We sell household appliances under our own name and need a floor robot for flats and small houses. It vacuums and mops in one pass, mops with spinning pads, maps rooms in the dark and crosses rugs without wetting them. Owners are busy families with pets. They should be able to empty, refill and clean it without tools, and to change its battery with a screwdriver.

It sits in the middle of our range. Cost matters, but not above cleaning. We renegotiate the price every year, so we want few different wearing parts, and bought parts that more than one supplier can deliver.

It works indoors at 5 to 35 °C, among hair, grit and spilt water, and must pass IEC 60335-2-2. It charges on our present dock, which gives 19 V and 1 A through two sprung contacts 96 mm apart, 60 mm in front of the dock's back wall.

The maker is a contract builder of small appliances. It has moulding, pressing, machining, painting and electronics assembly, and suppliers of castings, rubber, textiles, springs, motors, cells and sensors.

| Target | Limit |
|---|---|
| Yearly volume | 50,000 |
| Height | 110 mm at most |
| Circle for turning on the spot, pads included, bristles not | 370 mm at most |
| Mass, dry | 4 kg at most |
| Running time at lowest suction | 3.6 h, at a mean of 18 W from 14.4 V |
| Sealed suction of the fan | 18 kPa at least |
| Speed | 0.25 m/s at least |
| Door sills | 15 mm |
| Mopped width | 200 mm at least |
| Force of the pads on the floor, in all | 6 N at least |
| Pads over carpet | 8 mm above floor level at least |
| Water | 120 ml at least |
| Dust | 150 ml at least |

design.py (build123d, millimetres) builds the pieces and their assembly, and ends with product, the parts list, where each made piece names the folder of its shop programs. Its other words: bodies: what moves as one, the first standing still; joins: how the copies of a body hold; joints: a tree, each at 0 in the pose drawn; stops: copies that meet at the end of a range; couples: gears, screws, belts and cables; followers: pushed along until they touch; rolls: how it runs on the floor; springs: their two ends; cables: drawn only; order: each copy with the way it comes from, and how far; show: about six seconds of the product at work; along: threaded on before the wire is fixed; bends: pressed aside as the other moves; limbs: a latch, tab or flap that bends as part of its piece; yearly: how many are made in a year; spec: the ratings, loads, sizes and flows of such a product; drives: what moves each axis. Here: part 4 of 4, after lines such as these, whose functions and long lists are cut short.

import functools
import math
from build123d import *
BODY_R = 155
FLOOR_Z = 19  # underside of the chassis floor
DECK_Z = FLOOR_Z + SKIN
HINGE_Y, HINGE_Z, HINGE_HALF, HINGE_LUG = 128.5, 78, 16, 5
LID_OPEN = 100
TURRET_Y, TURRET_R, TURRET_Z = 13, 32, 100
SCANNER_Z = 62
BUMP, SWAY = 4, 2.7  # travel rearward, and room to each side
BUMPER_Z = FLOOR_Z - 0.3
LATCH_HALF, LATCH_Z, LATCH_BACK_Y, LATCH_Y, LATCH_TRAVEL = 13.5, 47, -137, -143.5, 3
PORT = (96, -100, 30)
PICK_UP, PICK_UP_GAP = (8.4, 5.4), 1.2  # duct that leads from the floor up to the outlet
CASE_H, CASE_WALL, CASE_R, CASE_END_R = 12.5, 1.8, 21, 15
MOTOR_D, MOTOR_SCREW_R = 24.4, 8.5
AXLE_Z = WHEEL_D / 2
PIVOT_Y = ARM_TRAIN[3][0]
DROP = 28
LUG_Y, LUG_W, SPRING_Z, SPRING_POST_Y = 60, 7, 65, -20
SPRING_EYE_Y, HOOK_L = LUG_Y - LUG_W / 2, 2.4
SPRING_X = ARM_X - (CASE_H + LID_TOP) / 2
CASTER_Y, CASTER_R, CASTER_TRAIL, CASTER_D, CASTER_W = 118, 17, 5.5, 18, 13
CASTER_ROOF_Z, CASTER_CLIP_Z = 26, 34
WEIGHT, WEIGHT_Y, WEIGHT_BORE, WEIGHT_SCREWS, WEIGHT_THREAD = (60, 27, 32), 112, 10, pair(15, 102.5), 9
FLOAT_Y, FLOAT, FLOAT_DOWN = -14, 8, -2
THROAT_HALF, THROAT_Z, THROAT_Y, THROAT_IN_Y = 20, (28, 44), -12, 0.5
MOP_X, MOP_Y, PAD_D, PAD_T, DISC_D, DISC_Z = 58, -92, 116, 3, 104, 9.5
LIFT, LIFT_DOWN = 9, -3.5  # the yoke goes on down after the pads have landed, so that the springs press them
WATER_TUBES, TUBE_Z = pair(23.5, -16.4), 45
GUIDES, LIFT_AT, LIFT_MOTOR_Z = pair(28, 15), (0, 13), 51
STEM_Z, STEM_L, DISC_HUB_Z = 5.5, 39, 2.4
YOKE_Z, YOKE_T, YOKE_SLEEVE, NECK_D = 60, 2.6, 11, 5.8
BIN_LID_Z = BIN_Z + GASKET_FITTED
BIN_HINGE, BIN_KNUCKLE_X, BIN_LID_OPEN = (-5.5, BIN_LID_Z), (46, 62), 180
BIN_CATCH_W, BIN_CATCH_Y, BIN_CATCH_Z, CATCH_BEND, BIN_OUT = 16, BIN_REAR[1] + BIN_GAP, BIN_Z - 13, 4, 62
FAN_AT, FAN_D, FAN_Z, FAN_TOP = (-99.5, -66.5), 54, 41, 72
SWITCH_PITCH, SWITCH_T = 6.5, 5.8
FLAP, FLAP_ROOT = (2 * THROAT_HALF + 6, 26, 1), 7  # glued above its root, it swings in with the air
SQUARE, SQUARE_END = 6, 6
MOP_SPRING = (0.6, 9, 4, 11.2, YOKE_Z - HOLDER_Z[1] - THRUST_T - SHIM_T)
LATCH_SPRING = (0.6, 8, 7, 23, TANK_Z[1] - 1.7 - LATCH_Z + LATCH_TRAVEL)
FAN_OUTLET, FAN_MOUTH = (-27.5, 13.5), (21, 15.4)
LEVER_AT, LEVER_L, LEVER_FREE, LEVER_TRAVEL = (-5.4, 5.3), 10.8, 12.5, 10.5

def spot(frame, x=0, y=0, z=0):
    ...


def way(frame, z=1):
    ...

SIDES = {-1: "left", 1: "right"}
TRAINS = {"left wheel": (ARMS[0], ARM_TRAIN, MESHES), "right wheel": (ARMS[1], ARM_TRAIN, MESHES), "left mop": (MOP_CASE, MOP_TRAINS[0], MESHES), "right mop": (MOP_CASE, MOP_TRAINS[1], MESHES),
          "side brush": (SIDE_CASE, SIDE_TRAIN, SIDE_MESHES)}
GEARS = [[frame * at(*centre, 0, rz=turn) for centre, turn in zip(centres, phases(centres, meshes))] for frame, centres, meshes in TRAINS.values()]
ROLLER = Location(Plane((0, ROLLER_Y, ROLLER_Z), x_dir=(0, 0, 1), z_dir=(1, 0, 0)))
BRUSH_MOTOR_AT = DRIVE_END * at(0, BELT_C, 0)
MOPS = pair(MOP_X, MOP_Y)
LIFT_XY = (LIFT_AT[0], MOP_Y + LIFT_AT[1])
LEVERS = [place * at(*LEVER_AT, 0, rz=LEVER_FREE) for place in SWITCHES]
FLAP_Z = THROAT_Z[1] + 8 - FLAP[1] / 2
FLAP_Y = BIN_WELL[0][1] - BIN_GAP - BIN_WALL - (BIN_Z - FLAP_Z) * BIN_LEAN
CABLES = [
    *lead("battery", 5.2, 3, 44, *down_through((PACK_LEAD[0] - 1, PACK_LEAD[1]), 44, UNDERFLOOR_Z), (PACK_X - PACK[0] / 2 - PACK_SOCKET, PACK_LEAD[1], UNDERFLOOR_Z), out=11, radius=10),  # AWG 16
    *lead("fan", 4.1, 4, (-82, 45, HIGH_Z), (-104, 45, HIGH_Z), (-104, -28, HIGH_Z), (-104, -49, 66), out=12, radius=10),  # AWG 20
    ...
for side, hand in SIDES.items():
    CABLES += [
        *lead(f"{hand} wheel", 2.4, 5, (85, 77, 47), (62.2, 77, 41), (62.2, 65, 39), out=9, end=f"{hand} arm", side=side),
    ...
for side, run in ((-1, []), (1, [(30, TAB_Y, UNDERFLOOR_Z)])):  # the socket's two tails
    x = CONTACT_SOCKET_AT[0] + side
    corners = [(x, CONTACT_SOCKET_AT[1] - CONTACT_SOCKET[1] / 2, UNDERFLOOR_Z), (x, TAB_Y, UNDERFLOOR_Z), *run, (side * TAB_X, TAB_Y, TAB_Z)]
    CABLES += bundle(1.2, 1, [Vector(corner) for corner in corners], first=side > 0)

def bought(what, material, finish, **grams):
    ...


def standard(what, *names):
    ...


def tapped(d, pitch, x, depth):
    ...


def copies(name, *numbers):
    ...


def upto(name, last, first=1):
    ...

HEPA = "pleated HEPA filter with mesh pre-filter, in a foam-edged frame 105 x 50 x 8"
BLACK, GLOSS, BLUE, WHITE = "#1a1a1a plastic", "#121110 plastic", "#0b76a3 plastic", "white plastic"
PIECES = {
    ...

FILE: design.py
    **bought("diaphragm water pump 12 V 2 W, acetal head, EPDM diaphragm and check valves, push-in outlet", "acetal (POM)", WHITE, Pump=45),
    **bought("lithium-ion battery pack 14.4 V 4500 mAh, 4 x 21700, with protection board, thermistor and socket", "PVC", "blue plastic", Battery=330),
    **bought(HEPA, "card", "white", Filter=17.9),
    **bought(HEPA, "foam", "dark grey foam", Filter_edge=0.05),
    **bought("lever microswitch 12.8 x 6.5 x 5.8, 3 A, solder pins", "pbt", BLACK, Switch=0.5, Switch_lever=0.1),
    **bought("infrared cliff sensor 3.3 V", "PC", "clear", Cliff_sensor=2.5),
    **bought("ultrasonic carpet sensor 5 V, 300 kHz", "aluminium", "aluminium", Carpet_sensor=5),
    **bought("line laser obstacle sensor with camera and dock receiver, 5 V 1 W", "ABS", BLACK, Front_sensor=14),
    **bought("infrared wall sensor 3.3 V", "PC", BLACK, Wall_sensor=3),
    **bought("reed switch in a case, 0.5 A", "ABS", BLACK, Bin_switch=1),
    **bought("mylar cone loudspeaker 28 x 5, 8 ohm, 0.5 W", "steel", "zinc steel", Speaker=6),
    **bought("timing belt round-tooth 1.5GT, 1.5 mm pitch, 4 wide, endless, 127.5 long, 85 teeth", "rubber", "black rubber", Belt=0.7),
    **bought("sintered bush 12 x 15 x 3", "sintered bronze", "bronze", Bush=1.3),
    **bought("hook-and-loop tape ring 30 x 74", "fabric", "dark grey fabric", Inner_hook_tape=1.2, Inner_loop_tape=1.2),
    **bought("hook-and-loop tape ring 88 x 102", "fabric", "dark grey fabric", Outer_hook_tape=0.7, Outer_loop_tape=0.7),
    **bought("PTFE thrust washer 6.2 x 12 x 1.5", "PTFE", WHITE, Thrust_washer=0.3),
    **bought("shim ring 6 x 12 x 0.5, DIN 988", "stainless steel 304", "stainless steel", Spring_seat=0.35),
    **bought("two-pin in-line socket, 2 mm pitch, 2 A, with two tails", "PA6", WHITE, Contact_socket=0.5),
    **bought("nylon bristle tuft", "PA6", BLACK, Tuft=0.3),
    **bought("silicone hose 3 x 5", "silicone", "white rubber", Suction_hose=0.8, Left_hose=2.8, Right_hose=2),
    **bought("self-closing silicone slit valve for a 6 mm hole", "silicone", "#1590b8 rubber", Tank_valve=0.15),
    **bought("grooved pin 2 x 10, half-length grooves, ISO 8745", "steel", "steel", Hinge_pin=0.25),
    **bought("knurled-end pin 3 x 30", "stainless steel 304", "stainless steel", Guide_pin=1.7),
    **bought("knurled-end pin 2.5 x 18", "stainless steel 304", "stainless steel", Caster_pin=0.7),
    **bought("O-ring 2.5 x 1.2", "rubber EPDM", "black rubber", Caster_ring=0.02),
    **bought("barbed hose tee 3 mm", "acetal (POM)", WHITE, Hose_tee=0.3),
    **bought("barbed hose nozzle 3 mm", "acetal (POM)", WHITE, Inlet_nozzle=0.3),
    **bought("large washer M3, ISO 7093", "stainless steel 304", "stainless steel", Washer=0.35),
    **standard("TAPPING 2.9x9.5", "Cover screw", "Hood screw", "Scanner screw", "Mop case screw", "Holder screw", "Latch screw", "Nozzle screw"),
    **standard("TAPPING 2.2x9.5", "Case screw", "Strip screw"),
    **standard("TAPPING 2.2x6.5", "Bottom screw", "Belt cover screw", "Duct screw", "Spring screw", "Sensor screw", "Board screw"),
    # the machine screws have a locking patch on their threads
    **standard("ISO7045 M3x16", "Weight screw"),
    **standard("ISO7045 M2.5x5", "Motor screw"),
    **standard("ISO7045 M1.6x3", "Lift motor screw"),
    **standard("ISO2338 2x14", "Gear pin"),
    **standard("DIN6799 6", "Axle clip"),
    **standard("BEARING 683", "Bearing inner ring", "Bearing outer ring"),
    **standard("MAGNET 6x3", "Magnet"),
}

for motor, threads in (("Wheel motor", MOTOR_SCREW_R), ("Mop motor", MOTOR_SCREW_R), ("Side motor", MOTOR_SCREW_R), ("Brush motor", 8)):
    PIECES[motor]["threads"] = tapped(2.5, 0.45, threads, 3)
PIECES["Lift motor"]["threads"] = tapped(1.6, 0.35, 4.5, 1.5)
PIECES["Counterweight"]["threads"] = [{"male": False, "d": 3, "pitch": 0.5, "from": [x, y, 0], "to": [x, y, WEIGHT_THREAD]} for x, y in WEIGHT_SCREWS]
for name in ("Top cover", "Left hood", "Right hood", "Charging contact", "Tank floor"):
    PIECES[name]["set"] = True
for name in ("Belt", "Suction hose", "Left hose", "Right hose"):
    PIECES[name]["flexible"] = True

X, Y, Z = [1, 0, 0], [0, 1, 0], [0, 0, 1]
LEFT, BACK, DOWN = [-1, 0, 0], [0, -1, 0], [0, 0, -1]
BODIES, JOINS, JOINTS, COUPLES, FOLLOWERS, STOPS, SPRINGS, DRIVES = {"chassis": ["Chassis-1"]}, [], [], [], [], [], [], []


def joint(name, kind, on, members, where, axis, **more):
    BODIES[name] = members
    JOINTS.append({"name": name, "type": kind, "on": on, "moves": name, "at": list(where), "axis": axis, **more})


def join(how, piece, *others):
    JOINS.extend([other, piece, how] for other in others)


def stop(name, value, *between):
    STOPS.append({"joint": name, "at": value, "between": list(between)})


def drive(name, fixed, moving, rated, peak, speed):
    DRIVES.append({"joint": name, "by": [fixed, moving], "rated": rated, "peak": peak, "speed": speed, "brake": False})


def put(source, travel, *names):
    return {"put": list(names), "from": source, "travel": travel}


def moulded(name):
    return put(Z, 20, name)


def group(name, *steps):
    return {"group": name, "steps": list(steps)}


# The five spur trains
CASES = ["Arm case-1", "Arm case-2", "Mop case-1", "Mop case-1", "Side case-1"]
LIDS = ["Left arm lid-1", "Right arm lid-1", "Mop lid-1", "Mop lid-1", "Side lid-1"]
CANS = ["Wheel motor-1", "Wheel motor-2", "Mop motor-1", "Mop motor-2", "Side motor-1"]
ROTORS = [name.replace("motor", "rotor") for name in CANS]
OUTPUTS = [*upto("Wheel gear", 2), *upto("Output gear", 2), "Side gear-1"]
PINS = [copies("Gear pin", 2 * n - 1, 2 * n) for n in range(1, 5)] + [upto("Gear pin", 11, 9)]
CARRIED = [["Axle-1", "Axle clip-1", "Wheel-1", "Tyre-1"], ["Axle-2", "Axle clip-2", "Wheel-2", "Tyre-2"], [], [], ["Side brush-1", *upto("Tuft", 3)]]
RATINGS = [(0.32, 0.9, 490)] * 2 + [(0.21, 0.6, 1020)] * 2 + [(0.038, 0.12, 900)]

for n, (side, hand) in enumerate(SIDES.items(), 1):
    arm, hood_copy = f"{hand} arm", f"{hand.title()} hood-1"
    members = [CASES[n - 1], LIDS[n - 1], CANS[n - 1], *[name for piece in ("Gear pin", "Bush", "Motor screw") for name in copies(piece, 2 * n - 1, 2 * n)], *upto("Case screw", 3 * n, 3 * n - 2)]
    joint(arm, "hinge", "chassis", members, (side * SPRING_X, PIVOT_Y, AXLE_Z), X, range=[0, DROP], lifted=True)
    stop(arm, 0, CASES[n - 1], hood_copy)
    stop(arm, DROP, LIDS[n - 1], hood_copy)
    SPRINGS.append({"copy": f"Wheel spring-{n}", "from": ["chassis", [side * SPRING_X, SPRING_POST_Y, SPRING_Z]], "to": [arm, [side * SPRING_X, SPRING_EYE_Y, SPRING_Z]]})
    join("press", f"Axle-{n}", f"Wheel-{n}", f"Wheel gear-{n}")
    join("snap", f"Axle-{n}", f"Axle clip-{n}")
    join("overmould", f"Wheel-{n}", f"Tyre-{n}")

for k, name in enumerate(TRAINS):
    n, on = k + 1, ("left arm", "right arm")[k] if k < 2 else "chassis"
    axis = LEFT if k < 2 else Z
    names = [name, f"{name} second gear", f"{name} first gear", f"{name} rotor"]
    members = [[OUTPUTS[k], *CARRIED[k]], [f"Second gear-{n}"], [f"First gear-{n}"], [f"Pinion-{n}", ROTORS[k]]]
    if name == "side brush":
        names.insert(1, f"{name} idler")
        members.insert(1, ["Idler gear-1"])
    for body, turning, place in zip(names, members, GEARS[k]):
        joint(body, "hinge", on, turning, spot(place, z=CASE_H / 2), axis)
    for s, (_, driven, driver) in enumerate(TRAINS[name][2]):
        COUPLES.append({"follows": names[s + 1], "drive": names[s], "ratio": -driven / driver, "between": [members[s + 1][0], members[s][0]]})
    join("press", CASES[k], *PINS[k], f"Bush-{2 * n - 1}")
    join("press", LIDS[k], f"Bush-{2 * n}")
    join("press", ROTORS[k], f"Pinion-{n}")
    drive(name, CANS[k], ROTORS[k], *RATINGS[k])
join("overmould", "Side brush-1", *upto("Tuft", 3))
join("snap", "Side gear-1", "Side brush-1")

# Mop lift: the controller cuts the motor when its current rises at either stop, and the screw locks itself
joint("mop lift", "slide", "chassis", ["Lift yoke-1", "Lead nut-1"], (*LIFT_XY, YOKE_Z), Z, range=[LIFT_DOWN, LIFT], lifted=True)
stop("mop lift", LIFT_DOWN, "Lift yoke-1", "Mop lid-1")
stop("mop lift", LIFT, "Lift yoke-1", "Top cover-1")
joint("lift screw", "hinge", "chassis", ["Lead screw-1"], (*LIFT_XY, LIFT_MOTOR_Z), Z)
COUPLES.append({"follows": "lift screw", "drive": "mop lift", "ratio": -360 / 0.5, "between": ["Lead screw-1", "Lead nut-1"], "unit": True})
drive("mop lift", "Lift motor-1", "Lead screw-1", 15, 60, 4.2)
join("overmould", "Lead nut-1", "Lift yoke-1")
join("press", "Mop lid-1", *upto("Guide pin", 2))
for n, (mop, hand) in enumerate(zip(MOPS, SIDES.values()), 1):
    stem, mop_plate, backing, pile, cup, pull, retainer, *_ = members = [
        f"{piece}-{n}" for piece in ("Mop stem", "Mop disc", "Pad backing", "Pad pile", "Mop holder", "Magnet", "Washer", "Holder screw", "Thrust washer", "Spring seat")]
    hooks, loops = [[f"{place} {half} tape-{n}" for place in ("Inner", "Outer")] for half in ("hook", "loop")]
    joint(f"{hand} pad", "slide", f"{hand} mop", [*members, *hooks, *loops], (*mop, STEM_Z), Z, range=[LIFT_DOWN, LIFT], lifted=True)
    FOLLOWERS.append({"joint": f"{hand} pad", "between": [retainer, "Lift yoke-1"], "toward": -1})
    SPRINGS.append({"copy": f"Mop spring-{n}", "from": [f"{hand} pad", [*mop, YOKE_Z - MOP_SPRING[4]]], "to": ["mop lift", [*mop, YOKE_Z]]})
    JOINS += [[mop_plate, stem, "overmould"], [pile, backing, "sew"], [pull, cup, "glue"], [stem, pull, "magnet"]]
    join("glue", mop_plate, *hooks)
    join("sew", backing, *loops)

# Main brush
joint("brush float", "hinge", "chassis", ["Brush tunnel-1", "Drive plate-1", "Idle plate-1", "Belt cover-1", "Brush motor-1", "Belt-1", "Bush-11", "Bearing inner ring-1", "Roller cap-1", "Brush guard-1", "Scraper-1", "Bellows-1",
                                          *copies("Motor screw", 11, 12), *upto("Belt cover screw", 2)], (0, FLOAT_Y, AXLE_Z), X, range=[FLOAT_DOWN, FLOAT], holds_by="load", lifted=True)
stop("brush float", FLOAT_DOWN, "Idle plate-1", "Chassis-1")
stop("brush float", FLOAT, "Idle plate-1", "Right hood-1")
joint("main brush", "hinge", "brush float", ["Roller-1", "Roller core-1", "Drive plug-1", "Idle plug-1", "Brush pulley-1", "Bearing outer ring-1"], spot(ROLLER), LEFT)
joint("brush rotor", "hinge", "brush float", ["Brush rotor-1", "Motor pulley-1"], spot(BRUSH_MOTOR_AT), LEFT)
COUPLES.append({"follows": "brush rotor", "drive": "main brush", "between": ["Motor pulley-1", "Brush pulley-1"], "belt": "Belt-1"})
drive("main brush", "Brush motor-1", "Brush rotor-1", 0.06, 0.2, 8400)
join("weld", "Brush tunnel-1", "Drive plate-1", "Idle plate-1")
join("glue", "Brush guard-1", "Scraper-1")
join("snap", "Brush tunnel-1", "Brush guard-1")
join("press", "Brush tunnel-1", "Bellows-1")
join("press", "Drive plate-1", "Bush-11")
join("press", "Brush pulley-1", "Bearing outer ring-1")
join("press", "Brush rotor-1", "Motor pulley-1")
join("glue", "Roller core-1", "Drive plug-1", "Idle plug-1")
join("overmould", "Roller core-1", "Roller-1")

# Scanner, fan, caster
joint("scanner", "hinge", "chassis", ["Scanner head-1"], (0, TURRET_Y, SCANNER_Z), Z)
drive("scanner", "Scanner base-1", "Scanner head-1", 0.002, 0.008, 1800)
joint("fan", "hinge", "chassis", ["Impeller-1"], (*FAN_AT, FAN_Z), Z)
drive("fan", "Fan-1", "Impeller-1", 0.007, 0.012, 432000)
joint("caster swivel", "hinge", "chassis", ["Caster fork-1", "Caster stem-1", "Caster pin-1", "Caster ring-1"], (0, CASTER_Y, CASTER_ROOF_Z), Z)
joint("caster roller", "hinge", "caster swivel", ["Caster roller-1"], (0, CASTER_Y - CASTER_TRAIL, CASTER_D / 2), LEFT)
join("press", "Caster fork-1", "Caster stem-1", "Caster pin-1")
join("snap", "Caster stem-1", "Caster ring-1")

# Bumper, lid, bin and tank
joint("bumper", "slide", "chassis", ["Bumper-1", "Bumper strip-1", "Front window-1", "Side window-1", *upto("Strip screw", 4)], (0, BODY_R, BUMPER_Z), BACK, range=[0, BUMP])
stop("bumper", 0, "Bumper strip-1", "Chassis-1")
stop("bumper", BUMP, "Bumper strip-1", "Chassis-1")
join("glue", "Bumper-1", "Front window-1", "Side window-1")
joint("lid", "hinge", "chassis", ["Lid-1", "Grip plate-1", *copies("Magnet", 4, 5)], (0, HINGE_Y, HINGE_Z), LEFT, range=[0, LID_OPEN], holds_by="hand")  # two pairs of magnets keep it shut
stop("lid", 0, "Lid-1", "Top cover-1")
stop("lid", LID_OPEN, "Lid-1", "Top cover-1")
join("glue", "Lid-1", "Grip plate-1", *copies("Magnet", 4, 5))
join("glue", "Top cover-1", *copies("Magnet", 6, 7))
joint("bin", "slide", "chassis", ["Dust bin-1", "Bin flap-1", "Filter-1", *upto("Filter edge", 2), "Magnet-3", *copies("Hinge pin", 3, 4)], (0, -45, DECK_Z), Z, range=[0, BIN_OUT], comes_out=True, holds_by="hand", after={"lid": LID_OPEN})
stop("bin", 0, "Dust bin-1", "Chassis-1")
joint("bin lid", "hinge", "bin", ["Bin lid-1", "Bin gasket-1"], (0, *BIN_HINGE), LEFT, range=[0, BIN_LID_OPEN], holds_by=["Bin lid-1", "Dust bin-1"], after={"lid": LID_OPEN, "bin": BIN_OUT, "bin catch": CATCH_BEND})
stop("bin lid", BIN_LID_OPEN, "Bin lid-1", "Dust bin-1")
join("press", "Dust bin-1", *copies("Hinge pin", 3, 4))
join("glue", "Bin lid-1", "Bin gasket-1")
join("glue", "Dust bin-1", "Bin flap-1", "Magnet-3")
LIMBS = [{"name": "flap", "of": "Bin flap-1", "box": [[-FLAP[0], -FLAP[1], -1], [FLAP[0], FLAP_ROOT, 2]], "at": [0, FLAP_Y - FLAP[2] / 2, FLAP_Z + FLAP_ROOT], "axis": LEFT, "range": [0, 70]},
         {"name": "bin catch", "of": "Bin lid-1", "box": [[-BIN_CATCH_W, BIN_CATCH_Y - 5, BIN_CATCH_Z - 3], [BIN_CATCH_W, BIN_CATCH_Y, BIN_LID_Z - 0.1]], "at": [0, BIN_CATCH_Y - 1.8, BIN_LID_Z],
          "axis": LEFT, "range": [0, CATCH_BEND], "after": {"lid": LID_OPEN, "bin": BIN_OUT}}]
joint("tank", "slide", "chassis", ["Tank-1", "Tank floor-1", "Tank plug-1", "Tank valve-1", "Strainer-1", "Latch spring-1"], (0, -130, DECK_Z), BACK, range=[0, 70], comes_out=True, after={"latch": LATCH_TRAVEL})
joint("latch", "slide", "tank", ["Tank latch-1", "Washer-3", "Latch screw-1"], (0, LATCH_Y, LATCH_Z), DOWN, range=[0, LATCH_TRAVEL])
stop("latch", 0, "Washer-3", "Tank-1")
stop("latch", LATCH_TRAVEL, "Tank latch-1", "Tank-1")
SPRINGS.append({"copy": "Latch spring-1", "from": ["tank", [0, LATCH_Y, LATCH_Z - LATCH_TRAVEL]], "to": ["latch", [0, LATCH_Y, LATCH_Z - LATCH_TRAVEL + LATCH_SPRING[4]]]})
join("weld", "Tank-1", "Tank floor-1")  # ultrasonic, by an energy director on the floor
join("snap", "Tank-1", "Tank plug-1")
join("press", "Tank-1", "Tank valve-1")

# Switch levers: the arms press the first two at the end of their drop, the bumper presses the others
for n, (name, place, presser) in enumerate(zip(("left drop switch", "right drop switch", "left bump switch", "right bump switch"), LEVERS, (*LIDS[:2], "Bumper-1", "Bumper-1")), 1):
    joint(name, "hinge", "chassis", [f"Switch lever-{n}"], spot(place, z=SWITCH_T / 2), way(place), range=[-LEVER_TRAVEL, 0])
    FOLLOWERS.append({"joint": name, "between": [f"Switch lever-{n}", presser], "toward": 1})

JOINS += [[carrier, f"Switch-{n}", "stake"] for n, carrier in enumerate(("Left hood-1", "Right hood-1", "Top cover-1", "Top cover-1"), 1)]
join("press", "Top cover-1", *upto("Hinge pin", 2))
join("glue", "Turret guard-1", "Turret cap-1")
join("snap", "Chassis-1", *upto("Cliff sensor", 4))
join("press", "Chassis-1", "Pump cradle-1", "Inlet nozzle-1")
join("glue", "Chassis-1", "Carpet sensor-1", "Speaker-1", "Wall sensor-1", "Bin switch-1", "Duct gasket-1", "Muffler-1")
join("glue", "Battery-1", "Battery pad-1")
join("press", "Pump-1", "Pump cradle-1", "Hose tee-1")
join("press", "Suction hose-1", "Inlet nozzle-1", "Pump-1")
for name in ("Left hose-1", "Right hose-1"):
    join("press", name, "Hose tee-1", "Chassis-1")
join("press", "Fan seat-1", "Fan duct-1", "Fan-1")
join("glue", "Fan-1", "Fan cushion-1")
join("glue", "Fan duct-1", "Duct seal-1")
join("stake", "Bottom cover-1", *upto("Charging contact", 2))
join("glue", "Bottom cover-1", "Contact socket-1")


def gearbox(name, *trains, idlers=()):
    """A lid with its motors, then a case with its gears."""
    k = trains[0]
    up, down = [way(GEARS[k][0], z) for z in (1, -1)]
    each = lambda piece, a, b=None: [f"{piece}-{a(t + 1)}" for t in trains] + ([f"{piece}-{b(t + 1)}" for t in trains] if b else [])
    odd, even, same = (lambda n: 2 * n - 1), (lambda n: 2 * n), (lambda n: n)
    lid = [{"put": [LIDS[k]]}, put(down, 10, *each("Bush", even)), *[put(up, 20, CANS[t], ROTORS[t]) for t in trains], put(down, 10, *each("Motor screw", odd, even)), put(down, 10, *each("Pinion", same))]
    case = [{"put": [CASES[k]]}, put(up, 20, *each("Bush", odd)), put(up, 20, *[pin for t in trains for pin in PINS[t]]), put(up, 20, *each("Second gear", same)),
            put(up, 20, *each("First gear", same)), *[put(up, 20, gear) for gear in idlers], put(up, 25, *[OUTPUTS[t] for t in trains]), put(up, 25, f"@{name} lid")]
    return lid, case, up, down


ORDER = []
for n, hand in enumerate(SIDES.values(), 1):
    lid_steps, case_steps, inward, outward = gearbox(f"{hand} arm", n - 1)
    ORDER += [group(f"{hand} arm lid", *lid_steps), group(f"{hand} wheel", {"put": [f"Wheel-{n}"]}, moulded(f"Tyre-{n}")),
              group(f"{hand} arm", *case_steps, put(inward, 15, *upto("Case screw", 3 * n, 3 * n - 2)), put(inward, 40, f"Axle-{n}"), put(outward, 25, f"@{hand} wheel"), put(BACK, 15, f"Axle clip-{n}")),
              group(f"{hand} mop", {"put": [f"Mop stem-{n}"]}, moulded(f"Mop disc-{n}"), *[put(DOWN, 10, f"{place} hook tape-{n}", f"{place} loop tape-{n}") for place in ("Inner", "Outer")],
                    put(DOWN, 10, f"Pad backing-{n}"), put(DOWN, 10, f"Pad pile-{n}"))]
lid_steps, case_steps, _, _ = gearbox("mop drive", 2, 3)
ORDER += [group("mop drive lid", *lid_steps, put(DOWN, 45, "Lift motor-1", "Lead screw-1"), put(Z, 25, *upto("Lift motor screw", 2)), put(Z, 15, *upto("Guide pin", 2))),
          group("yoke", {"put": ["Lead nut-1"]}, moulded("Lift yoke-1"), put(DOWN, 15, *upto("Mop spring", 2)), put(DOWN, 15, *upto("Spring seat", 2)), put(DOWN, 15, *upto("Thrust washer", 2)),
                put(DOWN, 25, *upto("Mop holder", 2)), put(DOWN, 15, *upto("Magnet", 2)), put(Z, 5, *upto("Washer", 2)), put(Z, 15, *upto("Holder screw", 2))),
          group("mop drive", *case_steps, put(Z, 40, *upto("Case screw", 9, 7)))]
lid_steps, case_steps, _, _ = gearbox("side drive", 4, idlers=["Idler gear-1"])
ORDER += [
    group("side drive lid", *lid_steps), group("side drive", *case_steps),
    group("side brush", {"put": upto("Tuft", 3)}, moulded("Side brush-1")),
    group("brush pulley", {"put": ["Brush pulley-1"]}, put(LEFT, 10, "Bearing outer ring-1", "Bearing inner ring-1")),
    group("brush unit", {"put": ["Brush tunnel-1"]}, put(LEFT, 15, "Drive plate-1"), put(X, 15, "Idle plate-1"), put(LEFT, 15, "Bush-11"), put(X, 15, "Brush motor-1", "Brush rotor-1"),
          put(LEFT, 15, *copies("Motor screw", 11, 12)), put(LEFT, 15, "@brush pulley"), put(LEFT, 15, "Belt-1"), put(LEFT, 15, "Motor pulley-1"), put(LEFT, 10, "Belt cover-1"),
          put(LEFT, 10, *upto("Belt cover screw", 2)), put(BACK, 10, "Bellows-1")),
    group("roller", {"put": ["Roller core-1"]}, moulded("Roller-1"), put(LEFT, 15, "Drive plug-1"), put(X, 15, "Idle plug-1"), put(X, 15, "Roller cap-1")),
    group("caster", {"put": ["Caster fork-1"]}, put(DOWN, 35, "Caster stem-1"), put(DOWN, 20, "Caster roller-1"), put(LEFT, 30, "Caster pin-1")),
    group("cover", {"put": ["Top cover-1"]}, put(Z, 10, *copies("Magnet", 6, 7)), put(DOWN, 10, "Switch-3", "Switch lever-3"), put(DOWN, 10, "Switch-4", "Switch lever-4")),
    group("lid", {"put": ["Lid-1"]}, put(Z, 10, "Grip plate-1"), put(DOWN, 10, *copies("Magnet", 4, 5))),
    group("bin lid", {"put": ["Bin lid-1"]}, put(DOWN, 20, "Bin gasket-1")),
    group("guard", {"put": ["Brush guard-1"]}, put(Z, 15, "Scraper-1")),
    group("pack", {"put": ["Battery-1"]}, put(X, 5, "Battery pad-1")),
    group("bumper", {"put": ["Bumper-1"]}, put(BACK, 15, "Front window-1"), put(LEFT, 15, "Side window-1")),
    group("bottom", {"put": ["Bottom cover-1"]}, put(DOWN, 10, *upto("Charging contact", 2)), put(Z, 10, "Contact socket-1")),
    group("bin", {"put": ["Dust bin-1"]}, put(Z, 60, "Magnet-3"), put(Z, 60, "Bin flap-1"), put(Z, 60, "Filter-1", *upto("Filter edge", 2)), put(Z, 25, "@bin lid"), put(LEFT, 15, "Hinge pin-3"), put(X, 15, "Hinge pin-4")),
    group("tank", {"put": ["Tank-1"]}, put(Z, 25, "Latch spring-1"), put(Z, 25, "Tank latch-1"), put(DOWN, 25, "Washer-3"), put(DOWN, 30, "Latch screw-1"), put(DOWN, 10, "Strainer-1"),
          put(DOWN, 15, "Tank floor-1"), put(Z, 15, "Tank plug-1"), put(Y, 10, "Tank valve-1")),
    {"put": ["Chassis-1"]},
    put(DOWN, 40, "@caster"), put(Z, 12, "Caster ring-1"), put(Z, 40, "Counterweight-1"), put(DOWN, 25, *upto("Weight screw", 2)), put(DOWN, 15, *copies("Cliff sensor", 3, 4), "Carpet sensor-1"),
    put(Z, 50, *upto("Cliff sensor", 2)), put(Z, 45, "Speaker-1", "Wall sensor-1", "Bin switch-1", "Inlet nozzle-1", "Pump cradle-1"), put(Z, 35, "Washer-4"), put(Z, 45, "Nozzle screw-1"), put(Z, 20, "Pump-1"), put(Z, 15, "Hose tee-1"),
    put(Z, 65, "@brush unit"), put(Z, 70, "@left arm"), put(Z, 70, "@right arm"), put(Z, 45, "Left hood-1", "Right hood-1"), put(Z, 40, *upto("Hood screw", 6)),
    put(Z, 10, "Switch-1", "Switch lever-1"), put(Z, 10, "Switch-2", "Switch lever-2"), put(Z, 15, *upto("Wheel spring", 2)),
    put(Z, 55, "@side drive"), put(Z, 40, *upto("Case screw", 12, 10)), put(Z, 55, "@mop drive"), put(Z, 40, *upto("Mop case screw", 2)), put(Z, 35, "@yoke"),
    {"put": ["Suction hose-1", "Left hose-1", "Right hose-1"], "in_place": "threaded"},
    put(Z, 55, "Duct gasket-1"), put(Z, 55, "Fan duct-1"), put(Z, 45, *upto("Duct screw", 2)), put(Z, 55, "Duct seal-1"), put(Z, 40, "Fan seat-1"), put(Z, 40, "Fan-1", "Impeller-1"), put(Z, 35, "Fan cushion-1", "Muffler-1"),
    put(Z, 30, "Bumper spring-1"), put(Z, 30, *upto("Spring screw", 2)), put(Z, 20, "Front sensor-1"), put(Z, 20, *upto("Sensor screw", 2)),
    put(Z, 20, "Main board-1"), put(Z, 15, *upto("Board screw", 4)), put(Z, 15, "Key pad-1"), put(Z, 30, "Scanner base-1", "Scanner head-1"), put(Z, 40, "Turret guard-1"), put(Z, 45, *upto("Scanner screw", 4)), put(Z, 5, "Turret cap-1"),
    put(BACK, 80, "@tank"), put(Z, 85, "@cover"), put(DOWN, 65, *upto("Cover screw", 6)), put(Z, 85, "@bin"), put(Z, 30, "@lid"), put(LEFT, 15, "Hinge pin-1"), put(X, 15, "Hinge pin-2"),
    put(Y, 160, "@bumper"), put(DOWN, 25, "Bumper strip-1"), put(DOWN, 30, *upto("Strip screw", 4)),
    put(DOWN, 60, "@pack"), put(DOWN, 25, "@bottom"), put(DOWN, 20, *upto("Bottom screw", 4)),
    {"put": ["@roller"], "path": [[SQUARE_END - 0.8, 0, 0], [0, 0, -45]]}, put(DOWN, 20, "@guard"), put(DOWN, 20, "@side brush"),
    put(DOWN, 45, "@left mop"), put(DOWN, 45, "@right mop"),
]

product = {
    "name": "Robot vacuum and mop with laser turret",
    "yearly": 50000,
    "pieces": PIECES,
    "bodies": BODIES,
    "joins": JOINS,
    "joints": JOINTS,
    "stops": STOPS,
    "couples": COUPLES,
    "followers": FOLLOWERS,
    "springs": SPRINGS,
    "limbs": LIMBS,
    "bends": [["Bumper spring-1", "Bumper-1"], ["Bellows-1", "Dust bin-1"], ["Duct seal-1", "Dust bin-1"], ["Bin gasket-1", "Dust bin-1"], ["Bin gasket-1", "Filter-1"],
              ["Bin gasket-1", "Filter edge-1"], ["Bin gasket-1", "Filter edge-2"]],
    "drives": DRIVES,
    "rolls": {"along": Y, "wheels": [["left wheel", "Tyre-1"], ["right wheel", "Tyre-2"], ["caster roller", "Caster roller-1"]]},
    # Rails: the pack gives 14.4 V, 8 A through a 10 A fuse and a main switch of two MOSFETs, which the first key or the dock closes and the controller opens; switched off, the pack gives 0.06 mA.
    #   A step-down converter gives 5 V, 2 A, a regulator 3.3 V, 0.6 A, and a second converter 3.3 V, 1 A for the navigation computer.
    #   The dock's 19 V, 1 A feed a BQ24610 charger by the two contact wires; it needs no controller, and charges the pack ahead of the main switch with 0.9 A to 16.8 V.
    # On 14.4 V: each wheel motor (DRV8871, 2 A; one lead with its 3.3 V Hall encoder), both mop motors (DRV8870, 2 A), the lift motor (DRV8870, 0.3 A) and the pump (AO3400A, 0.5 A fuse) by the rear harness,
    #   the main and the side brush (AO3400A, fuses of 2 and 0.5 A, a lead each), and the fan (own driver, 4.5 A, 7 A fuse; lead with PWM and tacho).
    #   The controller reads the currents of both brushes, both mops and the lift on shunts, and stops a motor that stalls. The lift motor and the pump are pulsed down to their 12 V.
    # On 5 V, switched off in standby: scanner (its motor by an AO3400A), front sensor and carpet sensor, a lead each; the speaker's amplifier sleeps with them.
    # On 3.3 V, switched off in standby: four cliff sensors, wall sensor and the encoders. To the controller's inputs: two drop and two bump switches, a lead each, and the bin switch by the rear harness.
    # There are no brakes and no stop button: either key, a dropped wheel or a missing bin makes the controller switch off all drivers.
    "cables": CABLES,
    "order": ORDER,
    "show": [
        {"move": {"roll": 300, "left mop": 1080, "right mop": -1080, "side brush": 1080, "main brush": 3600, "scanner": 1800, "fan": 7200}, "seconds": 2.5, "steady": True},
        {"move": {"bumper": BUMP}, "seconds": 0.3},
        {"move": {"bumper": 0, "mop lift": LIFT, "roll": 150, "scanner": 2520}, "seconds": 1.2},
        {"move": {"lid": LID_OPEN, "mop lift": 0}, "seconds": 1},
        {"move": {"bin": 60, "latch": LATCH_TRAVEL}, "seconds": 0.7},
        {"move": {"tank": 60}, "seconds": 0.7},
    ],
    # 18 W is the mean at the lowest suction; full suction takes about 95 W
    "spec": {"size": [310, None, TURRET_Z], "grams": 3450, "volts": 14.4, "watts": 18, "run_hours": 3.6, "flows": [
        {"of": "air", "in": [0, THROAT_IN_Y, sum(THROAT_Z) / 2], "out": [FAN_AT[0] + FAN_OUTLET[0] + 3, FAN_AT[1] + FAN_OUTLET[1], FAN_Z + 10], "open": {"flap": 70}},
        {"of": "water", "in": [PORT[0] - PICK_UP[0], PORT[1] - 8, PORT[2]], "out": [WATER_TUBES[1][0], MOP_Y + WATER_TUBES[1][1], FLOOR_Z + 1], "bore": 1.2}]},
}
